Customers with machining cells still load parts of up to 100 kg by hoist, with one operator tied to each cell.
We want a floor-standing three-axis gantry manipulator that loads the machines from above and stacks the parts.

1. Travel: 7.6 m along the cell, 2.9 m across and 2.0 m up and down.
2. Payload: 150 kg, gripper included.
3. Pace: a 6 m carry along the cell in 7 s, from rest to rest.
4. It returns to a taught point within 0.3 mm, measured at rest.
5. The raised tool face clears machines 2.7 m high. Lowered, it comes to 1.2 m above the floor or less.
6. Machines are entered through roof hatches 320 mm square. The lowest metre of the lifting axis must pass with 25 mm to spare on each side.
7. Supports may stand only on free floor places, 350 mm square, in two rows 4.0 m apart, centred at 0, 2.97, 6.52 and 9.90 m. Nothing may reach more than 350 mm outside the rectangle through their centres.
8. The near end stays open for forklift trucks. The roof is 7.6 m above the floor.
9. No piece may be longer than 4.6 m, because of customers' doors.
10. The tool face is ISO 9409-1-125-6-M10, with a five-pole M12 socket and air by 8 mm hose beside it.
11. The site has three-phase 400 V and air at 6 bar. The cell is fenced and the control cabinet stands apart.
12. If power fails, two independent means hold the load. An axis that runs away at full speed is stopped at the end of its travel.
13. Duty is two shifts, 20,000 running hours, with no greasing by hand between quarterly services.
14. We build twelve a year, at a cost of up to €80,000 each without cabinet.
15. We are steel fabricators and machine builders. Our long mill covers 2.4 m in one set-up, and we don't pay for moulds or patterns.

# The design

**What moves, and how hard**

I start with the moving masses, as estimates: bridge with its trucks and drives 645 kg, carriage 120, ram 156, payload 150. Along the cell (X) that is 1,071 kg, across it (Y) 426, and on the lift (Z) 306.

A 6 m carry in 7 s needs about 1 m/s. I choose 1.25 m/s and 1.5 m/s²: 6/1.25 + 1.25/1.5 = 5.6 s, which leaves time to round the ramps.

A ball screw can't do this. At 45 mm diameter and 8 m length it whirls at about 130 rpm, which with a 40 mm lead is under 0.1 m/s. I use helical racks of module 3. A 20-tooth pinion moves 200 mm a turn, so an 8:1 reducer on a 3,000 rpm motor gives exactly 1,250 mm/s. The same ratio and pinion teeth serve all axes.

**A frame on eight given places**

The floor plan fixes eight columns. They are 150 x 150 x 8 hollow section on 300 mm floor plates. Standing free, each yields 1 mm for about 290 N at the top. Accelerating the bridge takes 1.6 kN, so eight would sway 0.7 mm. A single buffer at 30 kN would push the four under its runway 26 mm. I therefore add twelve knee braces along the runways. Their feet start 1,170 mm up, which leaves the floor between the columns free.

The runways are 100 x 300 x 8 tube. With the carriage at one side, a truck brings 6.8 kN. In the longest bay, 3,300 mm between pads, that bends the tube 0.40 mm even without braces. The 4.6 m door limit forces splices, and I put them over the inner columns. One crossbar ties the far end and the near end stays open. The runways' end plates are the same at both ends, so the crossbar can be moved.

**Straight rails on welded beams**

Machining whole beams would need a longer mill than we have. I weld flat bars on as seats, stress-relieve the beam and straighten it to 2 mm, then mill 4 mm off the bars and grind them. No seat is longer than 2,269 mm, so each fits one set-up. Cheap tube with narrow machined strips is also the main answer to the cost aim. Racks are set to a gauge, then pinned through into the seats.

**The bridge and its trucks**

For the bridge I compare 120 x 500 with 200 x 350, both with a 6 mm wall. The wider one twists about 1.6 times less. The tall one lets the Y rails stand 420 mm apart instead of about 270. With the ram down and accelerating, the tilting moment is about 1.4 kN m, so the rail pairs carry 3.3 kN instead of 5.2. I take the tall one in S355. It sags 0.11 mm under the loaded carriage.

Each end has its own X drive. Driven from one side only, the far end's 800 N of inertia at 4 m would wrench the guide blocks, 470 mm apart, with 6.8 kN.

**A ram that fits the hatch**

A telescope would save height. But a single ram ends 6.84 m above the floor when raised, under the 7.6 m roof, so I keep it simple.

A 150 mm ram tube would be over four times as stiff as a 90 mm one. With guide blocks and end stop placed the same way, though, its stop lug would reach 149 mm from the tool's axis, and the hatch allows 135. The 90 x 90 x 6 tube in S355 keeps the lug at 119. Rails and rack ride on the ram. The four blocks sit 900 mm apart between two cheeks, and a plate behind each is ground to the measured gap.

The carriage is 6061 plate, since its mass is carried by both horizontal axes.

**Drives**

- X: 1,607 N is about 800 N a side, and about 1,280 with rotors, friction and the carriage at one end. A 4.9 N m motor gives 4.9 x 8 x 0.95 = 37 N m, or 1,170 N rated and 3,510 peak.
- Y: about 890 N is needed, so it takes the same motor.
- Z: 306 x (9.81 + 1.5) = 3,460 N, about 3,760 with the rotor. A 15.8 N m motor gives 3,690 N rated, and the reducer allows 6,030. The excess lasts 0.8 s a ramp.

The pinion stands well out from its reducer. On a plain output the front bearing would see 5.2 times the tooth force, about 21 kN on the lift. A heavy output with a bearing in its nose sees 2.3 times, about 9.4 kN, or 10 with the helix's thrust. With taper bearings of C = 79 kN that lasts over 30,000 h at full speed. Y takes the same output. On X, a shaft in a housing with two 6205 bearings 337 mm apart carries the pinion, so a plain reducer delivers torque only. The lower bearing sees about 1.7 kN against C = 14 kN, which gives nearly 25,000 h at full speed. The price is a tall drive.

Every drive plate has wide holes and a push screw that sets the mesh.

**Holding and stopping**

The loaded ram weighs 3.0 kN, which is 12 N m at the motor. The motor's brake holds 24. The second means is a rod lock that springs close and 6 bar air opens. It holds 10 kN and slips by 15, while its 28 mm rod buckles at about 24.

Safety switches watch the last 250 mm of X and Y and the last 200 of Z, where speed is held to 250 mm/s. Beyond them stand buffers. X carries 837 J of motion plus 491 J from drives still pushing. Off-centre, one buffer may take about 900 J and give 30 kN. That bends the 50 mm square stop post at its foot by 30,000 x 101 / 20,833 = 145 MPa, against 215 for S235 of that thickness. Its weld is still to be sized. Y's buffers take about 650 J and Z's 860, of 900. On estimated masses that is too close for Z: the ram must be weighed, or a larger buffer fitted, before release.

A quick stop with the ram down may put 22 kN across a Y block, by estimate, while its screws hold 11 by friction. Each Y block therefore also gets a hardened pin.

**Cables and grease**

Three energy chains follow the axes. The X chain runs in a tray outside the left runway, with cables in two layers. A single layer would need a tray some 60 mm wider, which would leave almost nothing of the 350 mm limit. This one ends at 284. Eleven connectors under it take the cabinet's lines. The tool's lines run down inside the ram to a port plate.

Two large pumps and a small one grease the guide blocks and the X racks' felt pinions. A cartridge feeds those of Y and Z.

**Order of assembly and service**

Columns are levelled, then runways, braces, rails, racks and crossbar follow. The trucks slide on from the end before the stop posts close it. The bridge is built at floor level with its carriage and lifted on. The ram comes in from the front between open cheeks and stays on the crane until its drive is in mesh. Chains, lines and the bridge's covers come last. A worn felt pinion comes out after one hollow screw.

**Check against the brief**

1. Travel: met in X; 7,630 x 2,900 x 2,000 mm between buffers, with the slow end zones inside it. Y and Z have nothing over for tolerances, so their stops must move out slightly.
2. Payload: met by the drives' forces above, with the load centred under the tool face; off-centre loads are to be tested.
3. Pace: 6.0 s with rounded ramps, by calculation, if the stations lie outside the slow zones.
4. 0.3 mm at rest: to be tested. The pinions are drawn with 0.5 mm of backlash, unseen by the motors' encoders; the push screws must first bring it under 0.3, reducers' play included.
5. Tool heights: met, 3,050 and 1,050 mm.
6. Hatch: met, 119 mm of 135.
7. Floor places: met, with 300 mm plates and at most 290 mm outside the rectangle.
8. Open end and roof: met, 6.84 m.
9. Longest rigid piece: met, the crossbar at 4,128 mm; chains and cables travel coiled.
10. Tool face and ports: met, with six M10 on 125 mm, a five-pole M12 socket and an 8 mm air coupler.
11. Supplies: met, with 400 V motors and a rod lock opened at 6 bar.
12. Holding: met on the ratings. Buffer stops: to be tested.
13. Hours: the pinion bearings reach them by calculation. The rest, and the greasing interval, are to be tested.
14. Cost: not costed; a priced parts list must be held against the €80,000. Tube with milled strips, three equal motors and bought racks serve it.
15. Shop: met, with no moulds or patterns and no seat over 2,269 mm.

The weak spot is softness. Fully down at mid-span, I expect the tool to yield 1 mm for about 45 N along X and to ring at 2.5 Hz with the payload. The controller therefore rounds every ramp over one swing, 0.4 s. Across the cell mainly the columns' bending resists: if one opposite pair took the carriage's 640 N alone, it would sway 1.1 mm. Both stay open: even at rest, a side pull of 0.3 x 45 = 13.5 N uses up the tolerance. If the test fails, ram, beam and columns need thicker walls.

design.py (build123d, millimetres) builds the pieces and their assembly, and ends with product, the parts list, where each made piece names the folder of its shop programs. Its other words: bodies: what moves as one, the first standing still; joins: how the copies of a body hold; joints: a tree, each at 0 in the pose drawn; stops: copies that meet at the end of a range; couples: gears, screws, belts and cables; cables: drawn only; order: each copy with the way it comes from, and how far; show: about six seconds of the product at work; stands: false if it is held, hung or bolted down; mounted: what a wall, door or bench holds; carries: the load of its use; yearly: how many are made in a year; spec: the ratings, loads, sizes and flows of such a product; drives: what moves each axis; tools: tool points with their payload; tolerances: datums, sizes and fits that matter, by piece. Part 1 of 5:

FILE: design.py
"""Three-axis gantry manipulator: 7.6 x 2.9 x 2.0 m between the buffers, 150 kg, helical racks and servo drives."""

import math
from contextlib import contextmanager
from functools import cache

from build123d import *


# ---------------------------------------------------------------- frame
SPAN = 4000
COLUMN_X = (0, 2970, 6520, 9900)
PLATE_T, FLOOR_SIDE, FOOT_SIDE = 20, 300, 240
ANCHOR_AT, LEVELLER_AT, ANCHOR_LENGTH = 92, 98, 80  # a foot can be raised 15, and is then shimmed
COLUMN, COLUMN_WALL, COLUMN_LENGTH = 150, 8, 3120
GUSSET_T, GUSSET, HEAD_GUSSET, GUSSET_AT = 10, (40, 200), (160, 260), 45
HEAD_Z = 2 * PLATE_T + COLUMN_LENGTH + PLATE_T
PAD_SHIFT, PAD_BOLT = 125, (85, 95)  # two runway pads share each inner head
JACK_L, THIN_NUT = 35, 6  # the pads' jack screws, and the ISO 4035 nuts that lock them
RUNWAY_W, RUNWAY_H, RUNWAY_WALL, OVERHANG, SPLICE_GAP = 100, 300, 8, 120, 2
RUNWAY_Z = HEAD_Z + PLATE_T
RUNWAY_TOP = RUNWAY_Z + RUNWAY_H
RUNWAY_JOINTS = COLUMN_X[1:-1]
BRACE, BRACE_WALL, BRACE_Z, BRACE_ANGLES = 70, 4, 1325, {"Brace tube": 67.5, "End brace tube": 71}
PAD_T, FLANGE_T, BRACE_PLATE_W, BRACE_FOOT_H, BRACE_HEAD_L = 15, 12, 120, 310, 170
BRACE_FOOT_BOLT, BRACE_HEAD_BOLT = (125, 47), (65, 47)
BRACE_START, BRACE_RISE = COLUMN / 2 + PAD_T + FLANGE_T, RUNWAY_Z - PAD_T - FLANGE_T - BRACE_Z
BRACE_OF = ("End brace tube", "Brace tube", "Brace tube", "End brace tube")  # by column
BRACE_REACH = [BRACE_START + BRACE_RISE / math.tan(math.radians(BRACE_ANGLES[kind])) for kind in BRACE_OF]
SEAT_STOCK, SEAT_T, SEAT_THREAD, SEAT_PIN, GROOVE_PLAY = 4, 16, 10.5, 10, 0.06
RACK_SEAT_W, X_SEAT_W, Y_SEAT_W, X_SEAT_START = 80, 60, 50, 700
# A seat is welded on in lengths that the long mill reaches over in one set-up, and the grinder then finishes them as one
RACK_SEAT_JOINTS, RAIL_SEAT_JOINTS, Y_SEAT_JOINT = (1730, 4730, 8230), (4750, 7870), 2005
END_PLATE = [(-60, 0), (110, 0), (110, 460), (-10, 460), (-10, 590), (-60, 590)]
CROSSBAR, CROSSBAR_WALL, CROSSBAR_Z, CROSSBAR_OVER = (80, 160), 4, 3455, 60
CROSSBAR_FLANGE, CROSSBAR_BOLT, CROSSBAR_BOLT_Y = (170, 260), (50, 105), 25
LUG, LUG_LENGTH, LUG_Z = 50, 60, {"left": 3430, "right": 3320}
LUG_DOWELS = [(15, -15), (15, 15)]  # reamed through both lugs once the seats are in line
SIDE_PAD, SIDE_PAD_Z, SIDE_PAD_BOLT = (60, 130), 3410, 35
SIDE_PAD_X = (1200, 2460, 3730, 5000, 5890, 7190, 8430, 9540)  # for fence posts and station signs
POST, POST_X, POST_Y, POST_HEIGHT = 50, 690, -35, 230
POST_FOOT, POST_FOOT_Y, POST_SCREW, STRIKE_PLATE = (150, 110, 25), -15, (55, 25), (110, 110, 15)
COVER_T, COVER_LENGTH, COVER_SCREW, COVER_OUT, COVER_IN, COVER_SKIRTS = 2, 850, 260, -53, 105, (125, 265)
COVER_NOTCH = (120, 24)  # the outer corner is cut away for the post and its strike plate
COVER_X = COVER_LENGTH / 2 - OVERHANG
COVER_END = [(COVER_NOTCH[1], -78), (97, -78), (97, -268), (110, -268), (110, 60), (COVER_NOTCH[1], 60)]
SPACER, SPACER_BORE, LONG_SPACER, SHORT_SPACER = 16, 9, 110, 40
COVER_Z = RUNWAY_TOP + SEAT_T + LONG_SPACER
TRAY_X, TRAY_LENGTH, TRAY_COUNT, TRAY_W, TRAY_H, TRAY_T, TRAY_Z = 280, 1520, 6, 128, 90, 3, 3394
TRAY_BRACKET, TRAY_BRACKET_T, TRAY_BRACKET_L, TRAY_SCREW = (60, 40), 6, 230, 15
LID_X, LID_COUNT, LID_LIP, LID_SCREWS, LID_SCREW_DROP = 5880, 2, 30, (240, 1280), 18
FEED_TRAY, FEED_WINDOW = 3, (5905, 6285, 84)  # the tray that takes the chain's fixed end
CONNECTOR_X, CONNECTOR_PITCH, CONNECTOR_Y = 5935, 32, -170
CONNECTORS = {"Air connector": (0,), "Power connector": (2, 4, 6, 7), "Signal connector": (1, 3, 5, 8, 9, 10)}  # places in the row
CONNECTOR_COUNT = sum(map(len, CONNECTORS.values()))
CONNECTOR_PLATE, CONNECTOR_PLATE_T, CONNECTOR_Z = (360, 145), 8, RUNWAY_Z + 30
EARTH_X, EARTH_Y, EARTH_LUG, LUG_AXIS = {"carriage earth": 5945, "supply": 6055, "bridge earth": 6165}, -115, (16, 1.5, 26), 3.5
# A flag keeps its switch tripped from the start of an end zone until the buffer is fully squeezed. Loaded, a quick stop from full speed takes 190 in X,
# 135 in Y and 140 in Z
X_Y_ZONE, Z_ZONE, SWITCH_GAP = 250, 200, 2
# The buffers take the loaded axes at 1250 mm/s with the drives pushing: 900 J on one X buffer, 650 J in Y and 860 J in Z.
X_BUFFER, X_OVERTRAVEL, BUFFER_DISC = (100, 100), 70, 10
ABSORBER, ABSORBER_STROKE, PLUNGER, ABSORBER_STUD = (42, 180), 50, (14, 28, 10), 18  # in Y and Z
FLAG, FLAG_AT, FLAG_SCREWS, FLAG_SHIFT = (X_Y_ZONE + X_OVERTRAVEL, 30, 25), 28, (-100, 100), (X_Y_ZONE - X_OVERTRAVEL) / 2

# ---------------------------------------------------------------- guides and racks
# Profile rails to ISO 12090-1: width, height, hole pitch, screw, counterbore, its depth, length.
RAILS = {35: (34, 29, 80, 8, 14, 12, 2800), 30: (28, 28.4, 80, 8, 15, 11.4, 3360), 25: (23, 22, 60, 6, 11, 9, 3120)}
# Their blocks: width, height over the seat, length, gap below, hole spacing, screw, thread depth.
BLOCKS = {35: (70, 55, 112, 7.5, 50, 8, 12), 30: (60, 45, 97, 7, 40, 8, 12), 25: (48, 40, 84, 5.5, 35, 6, 9)}
BLOCK_PIN_L, BLOCK_PIN_DEPTH, M6_OVERSIZE = 35, 11, 0.01  # a pinned block takes a hardened ISO 8734 pin, ground to m6, in the middle between its screws
NIPPLE = (7, 12, 8)  # a block's hose fitting: diameter, length, and how far below the block's top
MODULE, TEETH, HELIX, TOOTH_PITCH, BACKLASH = 3, 20, 19.53, 10, 0.5
PITCH_R = TEETH * TOOTH_PITCH / (2 * math.pi)
RACK, RACK_BACK, RACK_HOLES, RACK_LENGTH, RACK_PIN = 29, 9, 125, 1000, 35  # each length is pinned so far from its ends
# The racks come with pilot holes for their pins. Each length is set to a gauge and screwed down; then rack and seat are drilled and reamed as one.
RACKS = {RACK_LENGTH: "Rack", RACK_LENGTH // 2: "Short rack", RACK_LENGTH // 4: "End rack"}
RACK_PITCH_LINE = RACK - MODULE - RACK_BACK  # from the row of screws
MESH = RACK_PITCH_LINE + PITCH_R  # from the row of screws to the pinion's axis
X_RAIL_START, X_RAIL_Z, X_RACK_START, X_RACK_RUN = 750, 3430, 855, 8250
Y_RAIL_Z, Y_RACK_END, Y_RACK_RUN = (3760, 4180), 3755, 3500
Z_RAIL_START, Z_RACK_END, Z_RACK_RUN, Z_RACK_Y = 3260, 6600, 2500, 10

# ---------------------------------------------------------------- drives
# A drive's own frame: the origin is on the reducer's face, z points to the motor and y to the rack.
RATIO = 8
DRIVE_PLATE, DRIVE_T, DRIVE_BOLT, DRIVE_HOLE, NOSE_HOLE, HOST_T = 150, 20, 60, 88, 108, 25
HOST_GAP, HOST_EDGE = 41, 81  # from the plate that carries a drive to the rack's seat; from the pinion's axis to its edge
RACK_DEPTH = DRIVE_T + HOST_T + HOST_GAP
PINION_W, PINION_HUB, PINION_RECESS = 31, (50, 14), (42, 7)
PINION_FACE = RACK_DEPTH - 2
SHAFT, SHOULDER_DEPTH, SHAFT_END = 25, PINION_FACE - PINION_W - PINION_HUB[1], PINION_FACE - PINION_RECESS[1] - 0.5
KEYS, KEY_LENGTH = {25: (8, 7, 4), 32: (10, 8, 5)}, 28  # DIN 6885 A, by the shaft: width, height, depth in the shaft
KEY_AT = (SHOULDER_DEPTH + SHAFT_END) / 2
END_WASHER = (40, 6)
REDUCER_D, REDUCER_L, REDUCER_PILOT, REDUCER_PCD, BEVEL_AT, BEVEL_RISE = 115, 190, 80, 100, 130, 135
# The Y and Z reducers carry their pinions on a heavy output: two taper roller bearings 33108, the front one in a nose that centres the reducer.
# Lifting the payload puts 10 kN on it and a quick stop 16 kN, against C = 79 kN: over 30,000 h.
NOSE, NOSE_L, NOSE_PCD, NOSE_FLANGE, HEAVY_SHAFT = 90, 30, 120, (146, 24), 32
# Servo motors: frame, pilot, bolt circle, screw, shaft, shaft length, stator housing, brake, encoder.
MOTORS = {"1.5 kW": (100, 95, 115, 6, 24, 45, 190, 65, 45), "5 kW": (130, 110, 145, 8, 28, 55, 225, 70, 45)}
MOTOR_FLANGE, SOCKET_OUT, SOCKET_SIDE, PLUG_L, HUB_SCREW = 12, 22, 20, 55, (8, -20.5, -22)
HOUSING_D, HOUSING_L, HOUSING_BORE, HOUSING_SINK, HOUSING_PCD = 100, 450, 44, 3, 78
HOUSING_FLANGE, HOUSING_FLANGE_T, FLANGE_PCD, COUPLING_ROOM, SPIGOT_H = 150, 18, 133, 70, 4
BEARING = (25, 52, 15)  # 6205
UPPER_BEARING, SHAFT_BODY, SLEEVE_D = 337, 30, 32
COUPLING_D, COUPLING_L, COUPLING_HUB, COUPLING_SCREWS, WINDOW = 66, 78, 30, (17, 63), (56, 66, 9)
ADJUSTER, ADJUSTER_BOLT, ADJUSTER_PUSH = (60, 45, 12), 20, 22.5
SENSOR_REACH = HOST_T + HOST_GAP - FLAG[2] - SWITCH_GAP
FELT_DEPTH, FELT_W, FELT_AXLE = 13, 23, 12  # from the plate that carries it
HOLLOW_SCREW, FELT_THREAD, GREASE_BORE = (8, 35, 5.3), 12, 4  # holds a felt pinion's axle through that plate: thread, length and head
METER, METER_SCREW, METER_OUTLET, METER_FITTING, HOSE_HOLE = (20, 70, 30), 25, 12, 10, 11  # a metering block for grease

# ---------------------------------------------------------------- bridge
BRIDGE_X = 2220
TRUCK_L, TRUCK_OUT, TRUCK_SIDE_Z, X_BLOCK_AT, REBATE = 600, -130, 3385, 235, 5  # the blocks lie in a milled rebate and bear on its shoulder
TRUCK_Z = RUNWAY_TOP + SEAT_T + HOST_GAP
TRUCK_TOP = TRUCK_Z + HOST_T
TRUCK_IN = RUNWAY_W / 2 + SEAT_T + BLOCKS[35][1] - REBATE
TRUCK_METER_Z, TRUCK_HOSE_X, TOOLING_X = 3500, 130, (-250, -100, 100, 250)
TRUCK_BOLTS, TRUCK_DOWELS = (-270, -160, 160, 270), (-215, 215)
X_DRIVE_AT, X_FELT_AT, X_SENSOR = 115, -65, (250, FLAG_AT)
BUFFER_BRACKET = [(195, 0), (295, 0), (295, 110), (255, 110), (195, 35)]
BUFFER_BOLTS, BUFFER_DOWELS, BUFFER_H, BUFFER_STUD = (212, 278), (235, 255), 60, 30
X_STROKE_END = POST_X + POST / 2 + STRIKE_PLATE[2] + X_BUFFER[1] + BUFFER_DISC + BUFFER_BRACKET[2][0]
X_RANGE = (X_STROKE_END - BRIDGE_X, COLUMN_X[-1] - X_STROKE_END - BRIDGE_X)
X_FLAGS = [BRIDGE_X + end + X_SENSOR[0] + inward * FLAG_SHIFT for end, inward in zip(X_RANGE, (1, -1))]
BEAM_W, BEAM_H, BEAM_WALL, BEAM_Z, BEAM_START = 120, 500, 6, 3720, 60
BEAM_TOP, BEAM_FRONT, BEAM_BACK = BEAM_Z + BEAM_H, BRIDGE_X + BEAM_W / 2, BRIDGE_X - BEAM_W / 2
LEG, LEG_Y, BRIDGE_FOOT, FOOT_Y, FOOT_BOLTS = (90, 80), 105, (260, 125), 92.5, [(x, y) for x in (-100, 100) for y in (55, 100)]
FOOT_EARTH, FOOT_SLOT = (-100, 137), (20, 14.5)
SIGHT_HOLE, SIGHT_AT = 50, (2310, 3890)
GUARD_Y, GUARD_W, GUARD_Z, GUARD_H, GUARD_SCREW, GUARD_RIBS, RIB = 190, 300, 3630, 643, 75, (-110, 0, 110), (40, 14)
GUARD_END, GUARD_NOTCH, GUARD_NOTCH_ENDS = (4, 72), 56, (48, 58)  # from the beam's front; the notches for rails and buffer
HOOD_X, HOOD_Y, HOOD_W, HOOD_LIPS, HOOD_SCREW_X, HOOD_STRIP = (-63, 135), 190, 270, (40, 20), 24, (24, 5)
STOP_BLOCK, STOP_SCREWS, STOP_BUFFER_AT, Y_STOP_Y = (60, 70, 45), [(x, y) for x in (15, 45) for y in (-15, 15)], 23, 170
STOP_PAD, STOP_PAD_T, STOP_SHOULDER = (90, 80, 15), 10, 30  # the block bears on the pad's shoulder
Y_STOP_Z = sum(Y_RAIL_Z) / 2
TROUGH_W, TROUGH_Z, TROUGH_H, TROUGH_WINDOW = 104, 3858, 292, (1785, 1890, 84)
DUCT_Z, DUCT_H, DUCT_START, SHELF_FLANGE, SHELF_SCREWS = 3765, 50, 300, 32, (-750, -250, 250, 750)
PUMP_STAND_X, PUMP_Y, PUMP_Z, PUMP_STAND_W, PUMP_STAND_H, PUMP_STAND_T, STAND_BOLTS = -278, 72, 3920, 86, 440, 6, [(-240, 47), (-240, 97)]
BRIDGE_BOX_Z, PUMPS, UNIT_SCREWS, UNIT_THREAD = 3685, {"large": (100, 280), "small": (60, 170)}, 20, 12
CABLE_HOOD_X, CABLE_HOOD_H, CABLE_HOOD_BOLTS = -252, 415, [(-222, -115), (-222, -75)]
X_DRIVER_BOLTS = (230, 280)
CABLE_SHELF, CABLE_SHELF_X, CABLE_SHELF_Z, SHELF_POST_X, SHELF_POST_W, POST_BOLTS = (84, 20), (-55, 520), 3941, (-25, 185), 40, (-10, 10)

# ---------------------------------------------------------------- carriage: y is measured from its centre
CARRIAGE_Y, CARRIAGE_W, CARRIAGE_Z, Y_BLOCK_AT = 1510, 280, (3715, 4330, 4545), 105
CARRIAGE_BACK = BEAM_FRONT + SEAT_T + BLOCKS[30][1]
CARRIAGE_FRONT = CARRIAGE_BACK + HOST_T
Y_STROKE_END = Y_STOP_Y + STOP_BLOCK[0] + ABSORBER[1] + CARRIAGE_W / 2
Y_RANGE = (Y_STROKE_END - CARRIAGE_Y, SPAN - Y_STROKE_END - CARRIAGE_Y)
SHELF_Z, SHELF_HALF, SHELF_BOLTS, SHELF_DOWELS = BEAM_TOP + SEAT_T + HOST_GAP, 165, (-125, -45, 45, 125), (-15, 15)
Y_PINION_X = BRIDGE_X - MESH
SHELF_BACK = Y_PINION_X - HOST_EDGE
Y_DRIVE_AT, Y_FELT_AT, Y_SENSORS, SHELF_EARTH = -85, 115, [(BRIDGE_X + 38, y) for y in (-145, 145)], (25, 148)
Y_FLAG_Y = Y_STROKE_END + Y_SENSORS[0][1] + FLAG_SHIFT
STRIKER, STRIKER_BOLTS, STRIKER_DOWELS = (45, 50), (-45, 45), (-15, 15)
LUBRICATOR, LUBRICATOR_AT, CARRIAGE_METER_Z = (70, 135), (2297, -95), 3860
CABLE_ARM, CABLE_ARM_Y, CABLE_ARM_TAB, CABLE_ARM_BOLTS = (2170, 2450, 44), 215, (2190, 2240, 135), [(2202, 150), (2228, 150)]
# The seats for rails and rack are welded on the ram's sides and back, and stiffen it; they are milled and ground like the others
RAM, RAM_WALL, Z_RAIL_SEAT, Z_SEAT_Y, FITTING = 90, 6, (35, 8), (-10, 25), (48, 60, 2)
RAM_FACE, RAM_BACK = RAM / 2 + Z_RAIL_SEAT[1], RAM / 2 + SEAT_T
TAP_RELIEF = 9  # holes in the ram's wall, drilled before the seats are welded over them; they clear the taps for the rails' screws
RAM_X = CARRIAGE_FRONT + HOST_GAP + RAM_BACK
Z_DRIVE_Y, Z_DRIVE_Z, Z_FELT_Z = Z_RACK_Y + MESH, 4400, 4510
CHEEK_IN, CHEEK_T, CHEEK_W, CHEEK_Z, Z_BLOCK_Z = RAM_FACE + BLOCKS[25][1] + FITTING[2], 20, 156, (3300, 4340), (3370, 4270)
CHEEK_Y = CHEEK_IN + CHEEK_T / 2
CHEEK_BOLTS, CHEEK_DOWELS, CHEEK_END_BOLTS = (3825, 3910, 4030, 4115, 4245), (3865, 4075), (20, 136)
GUIDE_T, GUIDE_WINDOW, GUIDE_HALF, GUIDE_BAR, FRONT_T, FRONT_SCREWS = 20, 80, 130, 40, 6, (3330, 3575, 3820, 4065, 4310)
LOCK_AT, LOCK, LOCK_PCD, ROD, ROD_END = (20, 150), (71, 152), 56, 28, 4280  # from the ram's centre; the rod is a strut that buckles at 24 kN, and the lock slips at 15 kN or less
Z_SENSOR_Z, FRONT_PUMP, FRONT_BOX, FRONT_VALVE = (3380, 4280), (-52, 3910), (48, 4110), (48, 3900)
FRONT_METER_Z, FRONT_HOSE_RISE = 3700, 55

# ---------------------------------------------------------------- ram
Z_STROKE, TOOL_Z, RAM_LENGTH, RAM_HEAD_T = 2000, 3050, 3675, 20
TOOL_FLANGE, TOOL_T, TOOL_PCD, TOOL_RECESS, TOOL_PILOT, TOOL_BOLT = 160, 30, 125, (80, 8), (25, 6), 20  # ISO 9409-1-125-6-M10
RAM_Z = TOOL_Z + TOOL_T + PLATE_T
RAM_TOP = RAM_Z + RAM_LENGTH
RAM_HEAD = [(-95, -130), (65, -130), (65, 190), (15, 190), (15, 270), (-65, 270), (-65, 100), (-95, 100)]
STOP_BAR_D, STOP_BAR_AT, UPPER_STOP_AT, ARM_BOLTS = ABSORBER[0], (-32, -CHEEK_Y), (0, -CHEEK_IN), (-47, -3)  # both stops strike in line with the left cheek
ROD_HOLDER, HOLDER_BOLT, COLLAR, COLLAR_PLAY, ROD_STUD = (70, 70, 35), 24, (44, 20), (1.5, 0.5), 18  # the rod's collar floats sideways and tilts
STOP_BAR_BOLT, COLLAR_FLATS, ROD_FLATS = 11, (36, 10), (24, 12)  # the bar hangs on two screws; spanner flats: across and high
STOP_BAR_L = RAM_TOP - Z_STROKE - CHEEK_Z[1] - GUIDE_T - ABSORBER[1]
RAM_FLAG, RAM_FLAG_SCREW, RAM_FLAG_SHIFT = (Z_ZONE + ABSORBER_STROKE, 30, 6), 90, (Z_ZONE - ABSORBER_STROKE) / 2
RAM_FLAG_Z = (Z_SENSOR_Z[0] + RAM_FLAG_SHIFT, Z_SENSOR_Z[1] + Z_STROKE - RAM_FLAG_SHIFT)
RAM_ENTRY_Z, RAM_ENTRY = 6690, 25
PORT_PLATE, PORT_HOLE, PORT_SCREW, TOOL_PORT_Z, TOOL_PORTS = (50, 90, 6), 44, 35, 3160, {"Tool socket": (12, 13), "Air coupler": (16, -11)}  # thread and height

# ---------------------------------------------------------------- energy chains
# Bend radius, link pitch, width, height, side wall, lid, links in the fixed run and in the moving run. The X chain's upper run is 4 m long at most, and carries itself.
CHAINS = {"X": (200, 90, 110, 80, 16, 7, 43, 8), "Y": (125, 60, 90, 40, 8, 6, 18, 15), "Z": (80, 50, 80, 35, 8, 6, 6, 59)}
CHAIN_SCREW, WINDOW_R, CHAIN_CAMBER = 12, 10, 50  # an upper run that carries itself arches by so much at most
X_BEND = (1990, -220, TRAY_Z + TRAY_T + CHAINS["X"][3] / 2 + CHAINS["X"][0])
Y_BEND = (2108, 690, TROUGH_Z + COVER_T + CHAINS["Y"][3] / 2 + CHAINS["Y"][0])
Z_BEND = (2540, CARRIAGE_Y + 230, 3550)
BRACKET_T, DRIVER_T, ARM_W, ARM_DROP, Z_BRACKET_BOLTS = 4, 5, 80, 395, (-15, 15)
Z_BRACKET_X = 2400

# ---------------------------------------------------------------- screws: class 8.8 or better, all set with thread locker, as are buffers and the arrester's rod
PITCH = {5: 0.8, 6: 1, 8: 1.25, 10: 1.5, 12: 1.75, 16: 2, 20: 2.5}
CLEAR = {5: 5.5, 6: 6.6, 8: 9, 10: 11, 12: 13.5, 16: 17.5, 20: 22}
COUNTERBORE, COUNTERSINK = {8: (14, 9), 10: (17, 11)}, 2.24
WASHERS = {6: (6.4, 12, 1.6), 10: (10.5, 20, 2), 12: (13, 24, 2.5)}  # ISO 7089
TOOTHED_WASHER = (8.4, 15, 0.8)  # DIN 6798 A, pressed flat; its teeth are left off
WEDGE_WASHERS = {6: (6.5, 10.8, 1.8), 8: (8.7, 13.5, 2.5)}  # DIN 25201-4, glued pairs, where a screw clamps thin sheet; their cams are left off
DOWEL, DOWEL_L, STUD_L = 8, 30, 16  # the pins are m6 in H7 holes, driven in with retaining compound
# Both pins of these joints share the load of a buffer or of the ram. Each pair is screwed together, drilled and reamed as one before it is coated, and stays a pair.
REAMED_TOGETHER = [["Truck plate", "Truck side"], ["Truck plate", "Buffer bracket"], ["Carriage plate", "Guide cheek"], ["Carriage plate", "Carriage shelf"], ["Carriage plate", "Striker"],
                   ["Post foot", "Far end seat"], ["Post foot", "Near end seat"]]

EAST, WEST, NORTH, SOUTH, UP, DOWN = (Vector(v) for v in ((1, 0, 0), (-1, 0, 0), (0, 1, 0), (0, -1, 0), (0, 0, 1), (0, 0, -1)))
ON_BASE, HANGING, FROM_START = (Align.CENTER, Align.CENTER, Align.MIN), (Align.CENTER, Align.CENTER, Align.MAX), (Align.MIN, Align.CENTER, Align.MIN)


# ================================================================ patterns and features
def at(origin, up=UP, along=None):
    """A place whose z points up and whose x points along."""
    return Location(Plane(Vector(origin), x_dir=along or (NORTH if abs(Vector(up).X) > 0.9 else EAST), z_dir=up))


def corners(a, b, x=0, y=0):
    return [(x + i * a, y + j * b) for i in (-1, 1) for j in (-1, 1)]


def ring(pcd, count=4, start=45, x=0, y=0):
    return [(x + pcd / 2 * math.cos(a), y + pcd / 2 * math.sin(a)) for a in (math.radians(start + 360 * k / count) for k in range(count))]


def row(start, length, pitch):
    """Holes at a pitch along a length, the first half a pitch in."""
    return [start + pitch * (k + 0.5) for k in range(round(length / pitch))]


def rail_holes(size, start=0, lengths=1):
    return row(start, RAILS[size][6] * lengths, RAILS[size][2])


def lengths(start, joints, end):
    """The ends of lengths that follow each other with a gap at each joint."""
    return list(zip([start, *(x + SPLICE_GAP / 2 for x in joints)], [*(x - SPLICE_GAP / 2 for x in joints), end]))


def within(ends, points):
    """The points that lie on a length, measured from its start."""
    return [(x - ends[0], y) for x, y in points if ends[0] < x < ends[1]]


def rack_lengths(run, short_first=False):
    """Where each length of a run of racks starts."""
    racks = [RACK_LENGTH] * (run // RACK_LENGTH)
    racks.insert(0 if short_first else len(racks), run % RACK_LENGTH)
    return [(sum(racks[:k]), length) for k, length in enumerate(racks)]


def rack_pins(run, short_first=False):
    return [start + x for start, length in rack_lengths(run, short_first) for x in (RACK_PIN, length - RACK_PIN)]


def chain_end(axis, moving):
    """The middle of a chain's last link, from the centre of its bend."""
    return (CHAINS[axis][7 if moving else 6] - 0.5) * CHAINS[axis][1]


def on(z, points, up=UP):
    return [at((x, y, z), up) for x, y in points]


@cache
def turned(*profile):
    """The solid that a profile of (radius, z) sweeps about z."""
    with BuildPart() as tool:
        with BuildSketch(Plane.XZ):
            Polygon(*profile, align=None)
        revolve(axis=Axis.Z)
    return tool.part


def chamfered(*profile):
    """A profile of (radius, z); a third figure is the chamfer at that corner."""
    points = []
    for k, (r, z, *size) in enumerate(profile):
        here = Vector(r, z)
        near = [here + (Vector(*profile[(k + d) % len(profile)][:2]) - here).normalized() * size[0] for d in (-1, 1)] if size else [here]
        points += [(round(v.X, 3), round(v.Y, 3)) for v in near]
    return points


def cut(tool, places):
    with Locations(*places):
        add(tool, mode=Mode.SUBTRACT)


def bore(d, depth, places):
    """Plain holes with a flat end, or through a wall of that depth."""
    with Locations(*places):
        Cylinder(d / 2, depth, align=HANGING, mode=Mode.SUBTRACT)


def tap(m, depth, places):
    """Blind threads, with the core hole and the drill's point below them."""
    core, drilled = round(m - PITCH[m] + 0.001, 1) / 2, depth + 1.75 * PITCH[m]
    cut(turned((0, 0), (m / 2, 0), (m / 2, -depth), (core, -depth), (core, -drilled), (0, -drilled - 0.6 * core)), places)


def dowel_holes(places, depth=DOWEL_L / 2):
    cut(turned((0, 0), (DOWEL / 2, 0), (DOWEL / 2, -depth - 2), (0, -depth - 2 - 0.3 * DOWEL)), places)


def counterbore(m, thickness, places):
    bore(CLEAR[m], thickness, places)
    bore(*COUNTERBORE[m], places)


def countersink(m, thickness, places):
    mouth = COUNTERSINK * m / 2
    cut(turned((0, 0), (mouth, 0), (CLEAR[m] / 2, CLEAR[m] / 2 - mouth), (CLEAR[m] / 2, -thickness), (0, -thickness)), places)


def spanner_flats(across, height, top):
    """Two flats on a round piece along z, from top downward."""
    with Locations((0, -across, top), (0, across, top)):
        Box(2 * across, across, height, align=HANGING, mode=Mode.SUBTRACT)


def pierce(d, points):
    """Round holes in the sketch in hand."""
    with Locations(*points):
        Circle(d / 2, mode=Mode.SUBTRACT)


def outline(points, radius):
    with BuildSketch() as shape:
        Polygon(*points, align=None)
        fillet(shape.vertices(), radius)
    return shape.sketch


def plate(w, h, t, holes=(), radius=5):
    """A cut plate on z = 0; holes: pairs of a diameter and its places."""
    with BuildPart() as p:
        with BuildSketch():
            RectangleRounded(w, h, radius)
            for d, points in holes:
                pierce(d, points)
        extrude(amount=t)
    return p.part


def tube_section(w, h, wall):
    """EN 10219 hollow section."""
    with BuildSketch() as section:
        RectangleRounded(w, h, 2 * wall)
        RectangleRounded(w - 2 * wall, h - 2 * wall, wall, mode=Mode.SUBTRACT)
    return section.sketch


def tube(w, h, wall, length):
    with BuildPart() as p:
        extrude(tube_section(w, h, wall), amount=length)
    return p.part


def seat(width, ends, band, threads, pins=(), height=SEAT_T):
    """A strip along x from the first of its ends, with the M8 threads and pin holes that lie on it; band: the part of its width that is milled down."""
    length = ends[1] - ends[0]
    with BuildPart() as p:
        Box(length, width, height + SEAT_STOCK, align=FROM_START)
        with Locations((0, sum(band) / 2, height)):
            Box(length, band[1] - band[0], SEAT_STOCK, align=FROM_START, mode=Mode.SUBTRACT)
        if threads:
            tap(8, SEAT_THREAD, on(height, within(ends, threads)))
        if pins:
            dowel_holes(on(height, within(ends, pins)), SEAT_PIN)
    return p.part


def groove(size):
    """The sides of the groove that a rail lies in."""
    half = (RAILS[size][0] + GROOVE_PLAY) / 2
    return -half, half


def folded(fold, start, end):
    """Sheet along z, bent to a middle line; fold: its corners and the thickness, which is the inside radius too."""
    points, t = fold
    with BuildLine() as middle:
        FilletPolyline(*points, radius=1.5 * t)
    with BuildSketch() as section:
        trace(middle.edges(), line_width=t)
    with BuildPart() as p:
        extrude(Plane.XY.offset(start) * section.sketch, amount=end - start, dir=UP)
    return p.part


def angle_fold(foot, height, t):
    """An angle with its outer corner at the origin: the foot along x, the upright along y."""
    return [(foot, t / 2), (t / 2, t / 2), (t / 2, height)], t


def shelf_fold(height):
    """A shelf on a wall at x = 0: a flange down, the floor on y = 0, and an outer wall."""
    t = COVER_T
    return [(t / 2, -SHELF_FLANGE), (t / 2, t / 2), (TROUGH_W - t / 2, t / 2), (TROUGH_W - t / 2, height)], t


# ================================================================ columns and braces
ANCHORS, PAD_BOLTS = corners(ANCHOR_AT, ANCHOR_AT), corners(*PAD_BOLT)
LEVELLERS, JACKS = ring(2 * LEVELLER_AT, start=0), [(0, -PAD_BOLT[1]), (0, PAD_BOLT[1])]
VENT = (20, [(0, 0)])  # lets the air out of a tube that is welded shut


def make_floor_plate():
    return plate(FLOOR_SIDE, FLOOR_SIDE, PLATE_T, [(CLEAR[20], ANCHORS)])


def make_foot_plate():
    return plate(FOOT_SIDE, FOOT_SIDE, PLATE_T, [(CLEAR[20], ANCHORS), (12, LEVELLERS), VENT])


def make_column_tube():
    return tube(COLUMN, COLUMN, COLUMN_WALL, COLUMN_LENGTH)


def gusset(reach, height, land=10):
    """The corner at the origin is snipped to clear the tube's weld."""
    with BuildPart() as p:
        with BuildSketch():
            Polygon((land, 0), (reach, 0), (reach, 2 * land), (land, height), (0, height), (0, land), align=None)
        extrude(amount=GUSSET_T)
    return p.part


def make_gusset():
    return gusset(*GUSSET)


def make_head_gusset():
    return gusset(*HEAD_GUSSET)


def make_end_head():
    return plate(FOOT_SIDE, FOOT_SIDE, PLATE_T, [(16, PAD_BOLTS)])


def make_inner_head():
    return plate(FOOT_SIDE + 2 * PAD_SHIFT, FOOT_SIDE, PLATE_T, [(16, corners(*PAD_BOLT, x)) for x in (-PAD_SHIFT, PAD_SHIFT)])


def make_column_pad():
    return plate(BRACE_FOOT_H, BRACE_PLATE_W, PAD_T, [(10, corners(*BRACE_FOOT_BOLT))])


def brace_length(angle):
    return BRACE_RISE / math.sin(math.radians(angle))


def brace_tube(angle):
    """Along x; the lower end is cut to stand against the column, the upper one to lie under the runway."""
    slope, half, length = math.tan(math.radians(angle)), BRACE / 2 + 1, brace_length(angle)
    with BuildPart() as p:
        extrude(Plane.YZ.offset(-2 * BRACE) * tube_section(BRACE, BRACE, BRACE_WALL), amount=length + 3 * BRACE)
        with BuildSketch(Plane.XZ):
            Polygon((-half * slope, -half), (length + half / slope, -half), (length - half / slope, half), (half * slope, half), align=None)
        extrude(amount=BRACE, both=True, mode=Mode.INTERSECT)
    return p.part


def make_brace_tube():
    return brace_tube(BRACE_ANGLES["Brace tube"])


def make_end_brace_tube():
    return brace_tube(BRACE_ANGLES["End brace tube"])


def make_brace_foot():
    return plate(BRACE_FOOT_H, BRACE_PLATE_W, FLANGE_T, [(CLEAR[10], corners(*BRACE_FOOT_BOLT)), VENT])


def make_brace_head():
    return plate(BRACE_HEAD_L, BRACE_PLATE_W, FLANGE_T, [(CLEAR[10], corners(*BRACE_HEAD_BOLT))])


def make_brace_pad():
    return plate(BRACE_HEAD_L, BRACE_PLATE_W, PAD_T, [(10, corners(*BRACE_HEAD_BOLT))])


# ================================================================ runways
X_RAIL_HOLES = rail_holes(35, X_RAIL_START, 3)
X_RACK_HOLES = row(X_RACK_START, X_RACK_RUN, RACK_HOLES)
X_RACK_PINS = [X_RACK_START + x for x in rack_pins(X_RACK_RUN, short_first=True)]
POST_SCREWS, POST_DOWELS = corners(*POST_SCREW), [(-POST_SCREW[0], 0), (POST_SCREW[0], 0)]
POSTS, WHOLE_SEAT = (POST_X, COLUMN_X[-1] - POST_X), (-RACK_SEAT_W / 2, RACK_SEAT_W / 2)
# The threads for covers and flags; those for the flags lie on both sides of the rack, so that a seat serves either runway.
END_HOLES = [*((x + d, 0) for x in (COVER_X, COLUMN_X[-1] - COVER_X) for d in (-COVER_SCREW, COVER_SCREW)),
             *((x + d, y) for x in X_FLAGS for d in FLAG_SCREWS for y in (-FLAG_AT, FLAG_AT))]
RUNWAY_ENDS = lengths(-OVERHANG, RUNWAY_JOINTS, COLUMN_X[-1] + OVERHANG)
RACK_SEATS = dict(zip(("Far end seat", "Far rack seat", "Middle rack seat", "Second rack seat", "Near rack seat", "Near end seat"),
                      lengths(10 - OVERHANG, sorted(RUNWAY_JOINTS + RACK_SEAT_JOINTS), COLUMN_X[-1] + OVERHANG - 10)))
RAIL_SEATS = dict(zip(("Far rail seat", "Middle rail seat", "Second rail seat", "Near rail seat", "Last rail seat"),
                      lengths(X_SEAT_START, sorted(RUNWAY_JOINTS + RAIL_SEAT_JOINTS), COLUMN_X[-1] - X_SEAT_START)))
COVER_FOLD = [(COVER_OUT, -COVER_SKIRTS[0]), (COVER_OUT, COVER_T / 2), (COVER_IN, COVER_T / 2), (COVER_IN, -COVER_SKIRTS[1])], COVER_T
TRAY_FOLD = [(s * (TRAY_W - TRAY_T) / 2, y) for s, y in ((-1, TRAY_H), (-1, TRAY_T / 2), (1, TRAY_T / 2), (1, TRAY_H))], TRAY_T
LID_H, LID_WALL = CHAINS["X"][3], TRAY_T - TRAY_W / 2
LID_FOLD = [(LID_WALL + TRAY_T / 2, -LID_LIP), (LID_WALL + TRAY_T / 2, -TRAY_T / 2), (CHAINS["X"][2] / 2, -TRAY_T / 2), (CHAINS["X"][2] / 2, -LID_H)], TRAY_T
FLAG_SINK = 8  # the heads lie flush, and the switch sees steel all the way
TRAY_SCREWS = (TRAY_SCREW, TRAY_LENGTH / 2 - TRAY_SCREW, TRAY_LENGTH - TRAY_SCREW)
CONNECTOR_MIDDLE = Vector(CONNECTOR_X + CONNECTOR_PITCH * (CONNECTOR_COUNT - 1) / 2, -(RUNWAY_W + CONNECTOR_PLATE[1]) / 2, CONNECTOR_Z - CONNECTOR_PLATE_T)


def by_posts(pattern):
    return [(post + x, y) for post in POSTS for x, y in pattern]


def runway_tube(bay):
    """The holes in its top clear the taps for a post's screws."""
    start, end = RUNWAY_ENDS[bay]
    with BuildPart() as p:
        extrude(tube_section(RUNWAY_W, RUNWAY_H, RUNWAY_WALL), amount=end - start)
        for z, x in within((start, end), by_posts(POST_SCREWS)):
            bore(CLEAR[12], RUNWAY_WALL, [at((x, RUNWAY_H / 2, z), NORTH)])
    return p.part


def rack_seat(name):
    ends = RACK_SEATS[name]
    with BuildPart() as p:
        add(seat(RACK_SEAT_W, ends, WHOLE_SEAT, [*((x, 0) for x in X_RACK_HOLES), *END_HOLES], [*((x, 0) for x in X_RACK_PINS), *by_posts(POST_DOWELS)]))
        for place in on(SEAT_T, within(ends, by_posts(POST_SCREWS))):
            bore(12, SEAT_T, [place])
    return p.part


def rail_seat(name):
    return seat(X_SEAT_W, RAIL_SEATS[name], groove(35), [(x, 0) for x in X_RAIL_HOLES])


def make_far_runway():
    return runway_tube(0)


def make_middle_runway():
    return runway_tube(1)


def make_near_runway():
    return runway_tube(2)


def make_far_end_seat():
    return rack_seat("Far end seat")


def make_far_rack_seat():
    return rack_seat("Far rack seat")


def make_middle_rack_seat():
    return rack_seat("Middle rack seat")


def make_second_rack_seat():
    return rack_seat("Second rack seat")


def make_near_rack_seat():
    return rack_seat("Near rack seat")


def make_near_end_seat():
    return rack_seat("Near end seat")


def make_far_rail_seat():
    return rail_seat("Far rail seat")


def make_middle_rail_seat():
    return rail_seat("Middle rail seat")


def make_second_rail_seat():
    return rail_seat("Second rail seat")


def make_near_rail_seat():
    return rail_seat("Near rail seat")


def make_last_rail_seat():
    return rail_seat("Last rail seat")


def make_runway_pad():
    return plate(FOOT_SIDE, FOOT_SIDE, PLATE_T, [(CLEAR[16], PAD_BOLTS), (12, JACKS)])


def make_end_plate():
    """The crossbar may be bolted to either end of the runways."""
    with BuildPart() as p:
        extrude(outline(END_PLATE, 6), amount=FLANGE_T)
        bore(12, FLANGE_T, on(FLANGE_T, corners(*CROSSBAR_BOLT, CROSSBAR_BOLT_Y, CROSSBAR_Z - RUNWAY_Z)))
    return p.part


def make_splice_lug():
    with BuildPart() as p:
        Box(LUG, LUG, LUG_LENGTH, align=ON_BASE)
        bore(CLEAR[16], LUG_LENGTH, [at((0, 0, LUG_LENGTH))])
        bore(DOWEL, LUG_LENGTH, on(LUG_LENGTH, LUG_DOWELS))
    return p.part


def make_side_pad():
    return plate(*SIDE_PAD, FLANGE_T, [(12, [(0, -SIDE_PAD_BOLT), (0, SIDE_PAD_BOLT)])])


POST_FOOT_DOWELS = [(x, y - POST_FOOT_Y) for x, y in POST_DOWELS]


def make_post_foot():
    return plate(*POST_FOOT, [(CLEAR[12], [(x, y - POST_FOOT_Y) for x, y in POST_SCREWS]), (DOWEL, POST_FOOT_DOWELS)])


def make_strike_plate():
    return plate(*STRIKE_PLATE)


def make_stop_post():
    with BuildPart() as p:
        Box(POST, POST, POST_HEIGHT, align=ON_BASE)
    return p.part


def make_limit_flag():
    with BuildPart() as p:
        Box(*FLAG, align=ON_BASE)
        bore(CLEAR[8], FLAG[2], on(FLAG[2], [(x, 0) for x in FLAG_SCREWS]))
        bore(COUNTERBORE[8][0], FLAG_SINK, on(FLAG[2], [(x, 0) for x in FLAG_SCREWS]))
    return p.part


def make_crossbar():
    return tube(*CROSSBAR, CROSSBAR_WALL, SPAN + 2 * CROSSBAR_OVER)


def make_crossbar_flange():
    return plate(*CROSSBAR_FLANGE, FLANGE_T, [(CLEAR[12], corners(*CROSSBAR_BOLT))])


def make_crossbar_cap():
    return plate(CROSSBAR[0] - 2, CROSSBAR[1] - 2, CROSSBAR_WALL, [(6, [(0, -60)])], radius=7)


def make_runway_cover():
    with BuildPart() as p:
        add(folded(COVER_FOLD, -COVER_LENGTH / 2, COVER_LENGTH / 2))
        bore(CLEAR[8], COVER_T, [at((0, COVER_T, z), NORTH) for z in (-COVER_SCREW, COVER_SCREW)])
        with Locations((COVER_NOTCH[1], 0, COVER_LENGTH / 2 - COVER_NOTCH[0])):
            Box(COVER_LENGTH, COVER_LENGTH, COVER_LENGTH, align=(Align.MAX, Align.CENTER, Align.MIN), mode=Mode.SUBTRACT)
    return p.part


def make_mirrored_cover():
    with BuildPart() as p:
        add(make_runway_cover())
        mirror(about=Plane.XY, mode=Mode.REPLACE)
    return p.part


def make_cover_end():
    with BuildPart() as p:
        extrude(outline(COVER_END, 3), amount=COVER_T)
    return p.part


def spacer(length):
    with BuildPart() as p:
        Cylinder(SPACER / 2, length, align=ON_BASE)
        bore(SPACER_BORE, length, [at((0, 0, length))])
    return p.part


def make_long_spacer():
    return spacer(LONG_SPACER)


def make_short_spacer():
    return spacer(SHORT_SPACER)


def make_tray_bracket():
    """Angle along z: the tray lies on the leg along x."""
    (w, h), t = TRAY_BRACKET, TRAY_BRACKET_T
    with BuildPart() as p:
        with BuildSketch():
            Polygon((0, 0), (w, 0), (w, t), (t, t), (t, h), (0, h), align=None)
        extrude(amount=TRAY_BRACKET_L)
        bore(CLEAR[5], t, [at((w / 2 + x, 0, -X_BEND[1] - RUNWAY_W / 2), SOUTH) for x in (-TRAY_SCREW, TRAY_SCREW)])
    return p.part


def make_chain_tray():
    """Every tray has the holes for a lid in its outer wall."""
    with BuildPart() as p:
        add(folded(TRAY_FOLD, 0.5, TRAY_LENGTH - 0.5))
        bore(5, TRAY_T, [at((0, 0, z), SOUTH) for z in TRAY_SCREWS])
        bore(CLEAR[6], TRAY_T, [at((-TRAY_W / 2, TRAY_T + LID_H - LID_SCREW_DROP, (LID_X - TRAY_X + z) % TRAY_LENGTH), WEST) for z in LID_SCREWS])
    return p.part


def make_tray_lid():
    """Lies in the tray beyond the chain's fixed end, level with the chain's top: screwed to the outer wall, its long leg on the floor."""
    with BuildPart() as p:
        add(folded(LID_FOLD, 0.5, TRAY_LENGTH - 0.5))
        bore(6, TRAY_T, [at((LID_WALL, -LID_SCREW_DROP, z), WEST) for z in LID_SCREWS])
    return p.part


def make_feed_tray():
    start, (a, b, wide) = TRAY_X + FEED_TRAY * TRAY_LENGTH, FEED_WINDOW
    with BuildPart() as p:
        add(make_chain_tray())
        bore(CLEAR[6], TRAY_T, [at((0, 0, X_BEND[0] + chain_end("X", False) + z - start), SOUTH) for z in (-CHAIN_SCREW, CHAIN_SCREW)])
        with BuildSketch(Plane.XZ), Locations((0, (a + b) / 2 - start)):
            RectangleRounded(wide, b - a, WINDOW_R)
        extrude(amount=-TRAY_T, mode=Mode.SUBTRACT)
    return p.part


def make_connector_plate():
    """M20 x 1.5 for the connectors, and a thread of its own for each earth conductor."""
    x, y, _ = CONNECTOR_MIDDLE
    sockets = [(CONNECTOR_X + k * CONNECTOR_PITCH - x, CONNECTOR_Y - y) for k in range(CONNECTOR_COUNT)]
    return plate(*CONNECTOR_PLATE, CONNECTOR_PLATE_T, [(20, sockets), (8, [(earth - x, EARTH_Y - y) for earth in EARTH_X.values()])])


# ================================================================ trucks: x from the bridge's centre, y inward from the runway's
X_BLOCK_BOLTS = [p for x in (-X_BLOCK_AT, X_BLOCK_AT) for p in corners(BLOCKS[35][4] / 2, BLOCKS[35][4] / 2, x, X_RAIL_Z - TRUCK_SIDE_Z)]
TRUCK_DOWEL_HOLES = [(x, TRUCK_IN + HOST_T / 2) for x in TRUCK_DOWELS]
BUFFER_DOWEL_HOLES = [(s * x, POST_Y) for x in BUFFER_DOWELS for s in (-1, 1)]
REBATE_H = X_RAIL_Z + BLOCKS[35][0] / 2 - TRUCK_SIDE_Z
TOOLING_HOLES = [(x, TRUCK_METER_Z - TRUCK_SIDE_Z) for x in TOOLING_X]  # the truck side is screwed down by them while its rebate is milled
PUMP_STAND_FOLD = angle_fold(65, PUMP_STAND_H, PUMP_STAND_T)
X_DRIVER_H = X_BEND[2] + CHAINS["X"][0] - CHAINS["X"][3] / 2 - TRUCK_Z
X_DRIVER_END = X_BEND[0] + chain_end("X", True) - BRIDGE_X
X_DRIVER_FOLD = angle_fold(TRUCK_OUT - X_BEND[1] + CHAINS["X"][2] / 2, X_DRIVER_H, DRIVER_T)

CABLE_HOOD_FOLD = [(50, DRIVER_T / 2), (DRIVER_T / 2, DRIVER_T / 2), (DRIVER_T / 2, CABLE_HOOD_H), (86, CABLE_HOOD_H)], DRIVER_T
SHELF_POST_H = CABLE_SHELF_Z - TRUCK_Z
SHELF_POST_FOLD = angle_fold(TRUCK_OUT - X_BEND[1] + CABLE_SHELF[0] / 2, SHELF_POST_H, DRIVER_T)
CABLE_SHELF_FOLD = [(s * (CABLE_SHELF[0] - COVER_T) / 2, y) for s, y in ((-1, CABLE_SHELF[1]), (-1, COVER_T / 2), (1, COVER_T / 2), (1, CABLE_SHELF[1]))], COVER_T


def make_truck_plate():
    """Both faces are milled; turned over, it serves the other runway."""
    inner = TRUCK_IN + HOST_T
    with BuildPart() as p:
        with BuildSketch():
            with Locations((0, (inner + TRUCK_OUT) / 2)):
                RectangleRounded(TRUCK_L, inner - TRUCK_OUT, 6)
            pierce(CLEAR[12], [(x, inner - HOST_T / 2) for x in TRUCK_BOLTS] + [(s * x, POST_Y) for x in BUFFER_BOLTS for s in (-1, 1)])
            pierce(DOWEL, TRUCK_DOWEL_HOLES + BUFFER_DOWEL_HOLES)
            pierce(DRIVE_HOLE, [(X_DRIVE_AT, -MESH)])
            pierce(12, FOOT_BOLTS + [X_SENSOR])
            pierce(10, corners(DRIVE_BOLT, DRIVE_BOLT, X_DRIVE_AT, -MESH))
            pierce(CLEAR[HOLLOW_SCREW[0]], [(X_FELT_AT, -MESH)])
            pierce(8, STAND_BOLTS + CABLE_HOOD_BOLTS)
        extrude(amount=HOST_T)
        tap(8, 16, [at((x, TRUCK_OUT, HOST_T / 2), SOUTH) for x in (X_DRIVE_AT - ADJUSTER_BOLT, X_DRIVE_AT + ADJUSTER_BOLT, *X_DRIVER_BOLTS)])
        tap(6, 9, [at((x + d, TRUCK_OUT, HOST_T / 2), SOUTH) for x in SHELF_POST_X for d in POST_BOLTS])
    return p.part


def truck_side_outline(height):
    with BuildSketch() as shape:
        Rectangle(TRUCK_L, height, align=(Align.CENTER, Align.MIN))
        fillet(shape.vertices().group_by(Axis.Y)[0], 10)
    return shape.sketch


def make_truck_side():
    """The truck plate lies on its milled upper edge; z points to the runway."""
    height = TRUCK_Z - TRUCK_SIDE_Z
    with BuildPart() as p:
        with BuildSketch():
            add(truck_side_outline(height))
            pierce(CLEAR[8], X_BLOCK_BOLTS)
            pierce(CLEAR[6], TOOLING_HOLES)
            pierce(HOSE_HOLE, [(x, X_RAIL_Z - TRUCK_SIDE_Z) for x in (-TRUCK_HOSE_X, TRUCK_HOSE_X)])
        extrude(amount=HOST_T)
        with Locations((0, 0, HOST_T)):
            Box(TRUCK_L, REBATE_H, REBATE, align=(Align.CENTER, Align.MIN, Align.MAX), mode=Mode.SUBTRACT)
        tap(12, 24, [at((x, height, HOST_T / 2), NORTH) for x in TRUCK_BOLTS])
        dowel_holes([at((x, height, HOST_T / 2), NORTH) for x in TRUCK_DOWELS])
        tap(6, 13, on(0, [(x, TRUCK_METER_Z - TRUCK_SIDE_Z) for x in (-METER_SCREW, METER_SCREW)], DOWN))
    return p.part


def make_buffer_bracket():
    with BuildPart() as p:
        extrude(outline(BUFFER_BRACKET, 5), amount=HOST_T)
        tap(12, 26, [at((x, 0, HOST_T / 2), SOUTH) for x in BUFFER_BOLTS] + [at((BUFFER_BRACKET[2][0], BUFFER_H, HOST_T / 2), EAST)])
        dowel_holes([at((x, 0, HOST_T / 2), SOUTH) for x in BUFFER_DOWELS])
    return p.part


def make_buffer_disc():
    """Backs the whole base of an X buffer, whose stud clamps it."""
    with BuildPart() as p:
        with BuildSketch():
            Circle(X_BUFFER[0] / 2)
            pierce(CLEAR[12], [(0, 0)])
        extrude(amount=BUFFER_DISC)
    return p.part


def make_pump_stand():
    heights = [z + d - TRUCK_TOP for z in (PUMP_Z + 40, BRIDGE_BOX_Z) for d in (-UNIT_SCREWS, UNIT_SCREWS)]
    with BuildPart() as p:
        add(folded(PUMP_STAND_FOLD, -PUMP_STAND_W / 2, PUMP_STAND_W / 2))
        bore(CLEAR[8], PUMP_STAND_T, [at((x - PUMP_STAND_X, 0, y - PUMP_Y), SOUTH) for x, y in STAND_BOLTS])
        bore(CLEAR[6], PUMP_STAND_T, [at((0, y, 0), WEST) for y in heights])
    return p.part


def make_x_chain_driver():
    """Stands with its upright bolted to the truck's edge; z runs along the runway."""
    with BuildPart() as p:
        add(folded(X_DRIVER_FOLD, X_DRIVER_BOLTS[0] - 15, X_DRIVER_END + 30))
        with BuildSketch(Plane.YZ):
            Polygon((0, X_DRIVER_END - 30), (30, X_DRIVER_END - 30), (X_DRIVER_H - 30, X_DRIVER_BOLTS[0] - 15), (X_DRIVER_H, X_DRIVER_BOLTS[0] - 15),
                    (X_DRIVER_H, X_DRIVER_BOLTS[1] + 15), (X_DRIVER_H - 30, X_DRIVER_BOLTS[1] + 15), (30, X_DRIVER_END + 30), (0, X_DRIVER_END + 30), align=None)
        extrude(amount=200, both=True, mode=Mode.INTERSECT)
        bore(CLEAR[8], DRIVER_T, [at((0, X_DRIVER_H - HOST_T / 2, z), WEST) for z in X_DRIVER_BOLTS])
        bore(CLEAR[6], DRIVER_T, [at((TRUCK_OUT - X_BEND[1], 0, X_DRIVER_END + z), SOUTH) for z in (-CHAIN_SCREW, CHAIN_SCREW)])
    return p.part


def make_cable_hood():
    """Covers the cables on their way from the X chain over to the bridge."""
    inner, outer, leg, t = -15, 265, (55, -TRUCK_OUT), CABLE_HOOD_FOLD[1]
    wing, chain_side = X_BEND[2] + CHAINS["X"][0] + CHAINS["X"][3] / 2 + CHAIN_CAMBER - TRUCK_TOP, -X_BEND[1] - CHAINS["X"][2] / 2
    with BuildPart() as p:
        add(folded(CABLE_HOOD_FOLD, inner, outer))
        with BuildSketch(Plane.YZ):
            Polygon((0, leg[0]), (CABLE_HOOD_H - 140, leg[0]), (CABLE_HOOD_H - 70, inner), (CABLE_HOOD_H + t, inner), (CABLE_HOOD_H + t, outer), (wing, outer),
                    (wing, chain_side), (CABLE_HOOD_H - 140, leg[1]), (0, leg[1]), align=None)
        extrude(amount=200, both=True, mode=Mode.INTERSECT)
        bore(CLEAR[8], t, [at((x - CABLE_HOOD_X, 0, -y), SOUTH) for x, y in CABLE_HOOD_BOLTS])
    return p.part


def make_shelf_post():
    """Stands with its upright bolted to the truck's edge, and reaches out over the X chain."""
    with BuildPart() as p:
        add(folded(SHELF_POST_FOLD, -SHELF_POST_W / 2, SHELF_POST_W / 2))
        bore(CLEAR[6], DRIVER_T, [at((0, SHELF_POST_H - HOST_T / 2, z), WEST) for z in POST_BOLTS])
    return p.part


def make_cable_shelf():
    """The cables lie in it, tied down, from the X chain's end back to the cable hood."""
    return folded(CABLE_SHELF_FOLD, *CABLE_SHELF_X)


# ================================================================ drives
DRIVE_BOLTS, REDUCER_BOLTS, NOSE_BOLTS = corners(DRIVE_BOLT, DRIVE_BOLT), ring(REDUCER_PCD), ring(NOSE_PCD)
HOUSING_BOLTS, FLANGE_BOLTS = ring(HOUSING_PCD), ring(FLANGE_PCD, start=0)
X_REDUCER_AT = HOUSING_L - HOUSING_SINK + DRIVE_T
COUPLING_AT = UPPER_BEARING + BEARING[2]  # this and the housing's other heights are taken from its lower face
SHAFT_TOP, SHAFT_BOTTOM = COUPLING_AT + COUPLING_L / 2 + 1, HOUSING_SINK - SHAFT_END
KEYS_AT = (HOUSING_SINK - KEY_AT, COUPLING_AT + COUPLING_SCREWS[0])
WINDOW_AT = COUPLING_AT + sum(COUPLING_SCREWS) / 2
JOURNAL = SHAFT + 0.01  # k6
DRIVE_PLAY = 13  # the four holes let the drive be pushed into mesh
HOUSING_TOP, FLANGE_UNDER, BEARING_SEAT, SPIGOT = HOUSING_L + SPIGOT_H, HOUSING_L - HOUSING_FLANGE_T, BEARING[1] / 2, REDUCER_PILOT / 2 - 0.04
HOUSING_PROFILE = chamfered((HOUSING_D / 2 - 0.02, 0, 0.5), (HOUSING_D / 2 - 0.02, FLANGE_UNDER, 3), (HOUSING_FLANGE / 2, FLANGE_UNDER, 1), (HOUSING_FLANGE / 2, HOUSING_L, 0.5), (SPIGOT, HOUSING_L),
                            (SPIGOT, HOUSING_TOP, 0.5), (COUPLING_ROOM / 2, HOUSING_TOP, 0.5), (COUPLING_ROOM / 2, COUPLING_AT + 0.5), (BEARING_SEAT, COUPLING_AT + 0.5, 0.5),
                            (BEARING_SEAT, UPPER_BEARING - 1), (HOUSING_BORE / 2, UPPER_BEARING - 1), (HOUSING_BORE / 2, BEARING[2]), (BEARING_SEAT, BEARING[2]), (BEARING_SEAT, 0, 0.5))
REDUCER_PLATE_PROFILE = chamfered((HOUSING_FLANGE / 2, -DRIVE_T, 1), (HOUSING_FLANGE / 2, 0, 1), (REDUCER_PILOT / 2, 0, 0.5), (REDUCER_PILOT / 2, -DRIVE_T, 0.5))
SHAFT_TIP, SLEEVE_L, SLEEVE_BORE = SHAFT / 2 - 0.01, SHOULDER_DEPTH - HOUSING_SINK, SHAFT + 0.1


def shaft_profile(journal):
    """The ends are slightly smaller than the bearing seats, for pinion, sleeve and coupling."""
    return chamfered((0, SHAFT_BOTTOM), (SHAFT_TIP, SHAFT_BOTTOM, 1), (SHAFT_TIP, -1), (journal / 2, 0), (journal / 2, BEARING[2]), (SHAFT_BODY / 2, BEARING[2], 0.3),
                     (SHAFT_BODY / 2, UPPER_BEARING, 0.3), (journal / 2, UPPER_BEARING), (journal / 2, COUPLING_AT - 1), (SHAFT_TIP, COUPLING_AT), (SHAFT_TIP, SHAFT_TOP, 1), (0, SHAFT_TOP))


SLEEVE_PROFILE = chamfered((SLEEVE_D / 2, 0, 0.5), (SLEEVE_D / 2, SLEEVE_L, 0.5), (SLEEVE_BORE / 2, SLEEVE_L, 0.5), (SLEEVE_BORE / 2, 0, 0.5))
END_WASHER_PROFILE = chamfered((0, 0), (END_WASHER[0] / 2, 0), (END_WASHER[0] / 2, END_WASHER[1], 0.5), (0, END_WASHER[1]))


def make_drive_plate():
    """The reducer stands on z = 0."""
    with BuildPart() as p:
        with BuildSketch():
            RectangleRounded(DRIVE_PLATE, DRIVE_PLATE, 10)
            pierce(NOSE, [(0, 0)])
            pierce(DRIVE_PLAY, DRIVE_BOLTS)
        extrude(amount=-DRIVE_T)
        counterbore(10, DRIVE_T, on(-DRIVE_T, NOSE_BOLTS, DOWN))
    return p.part
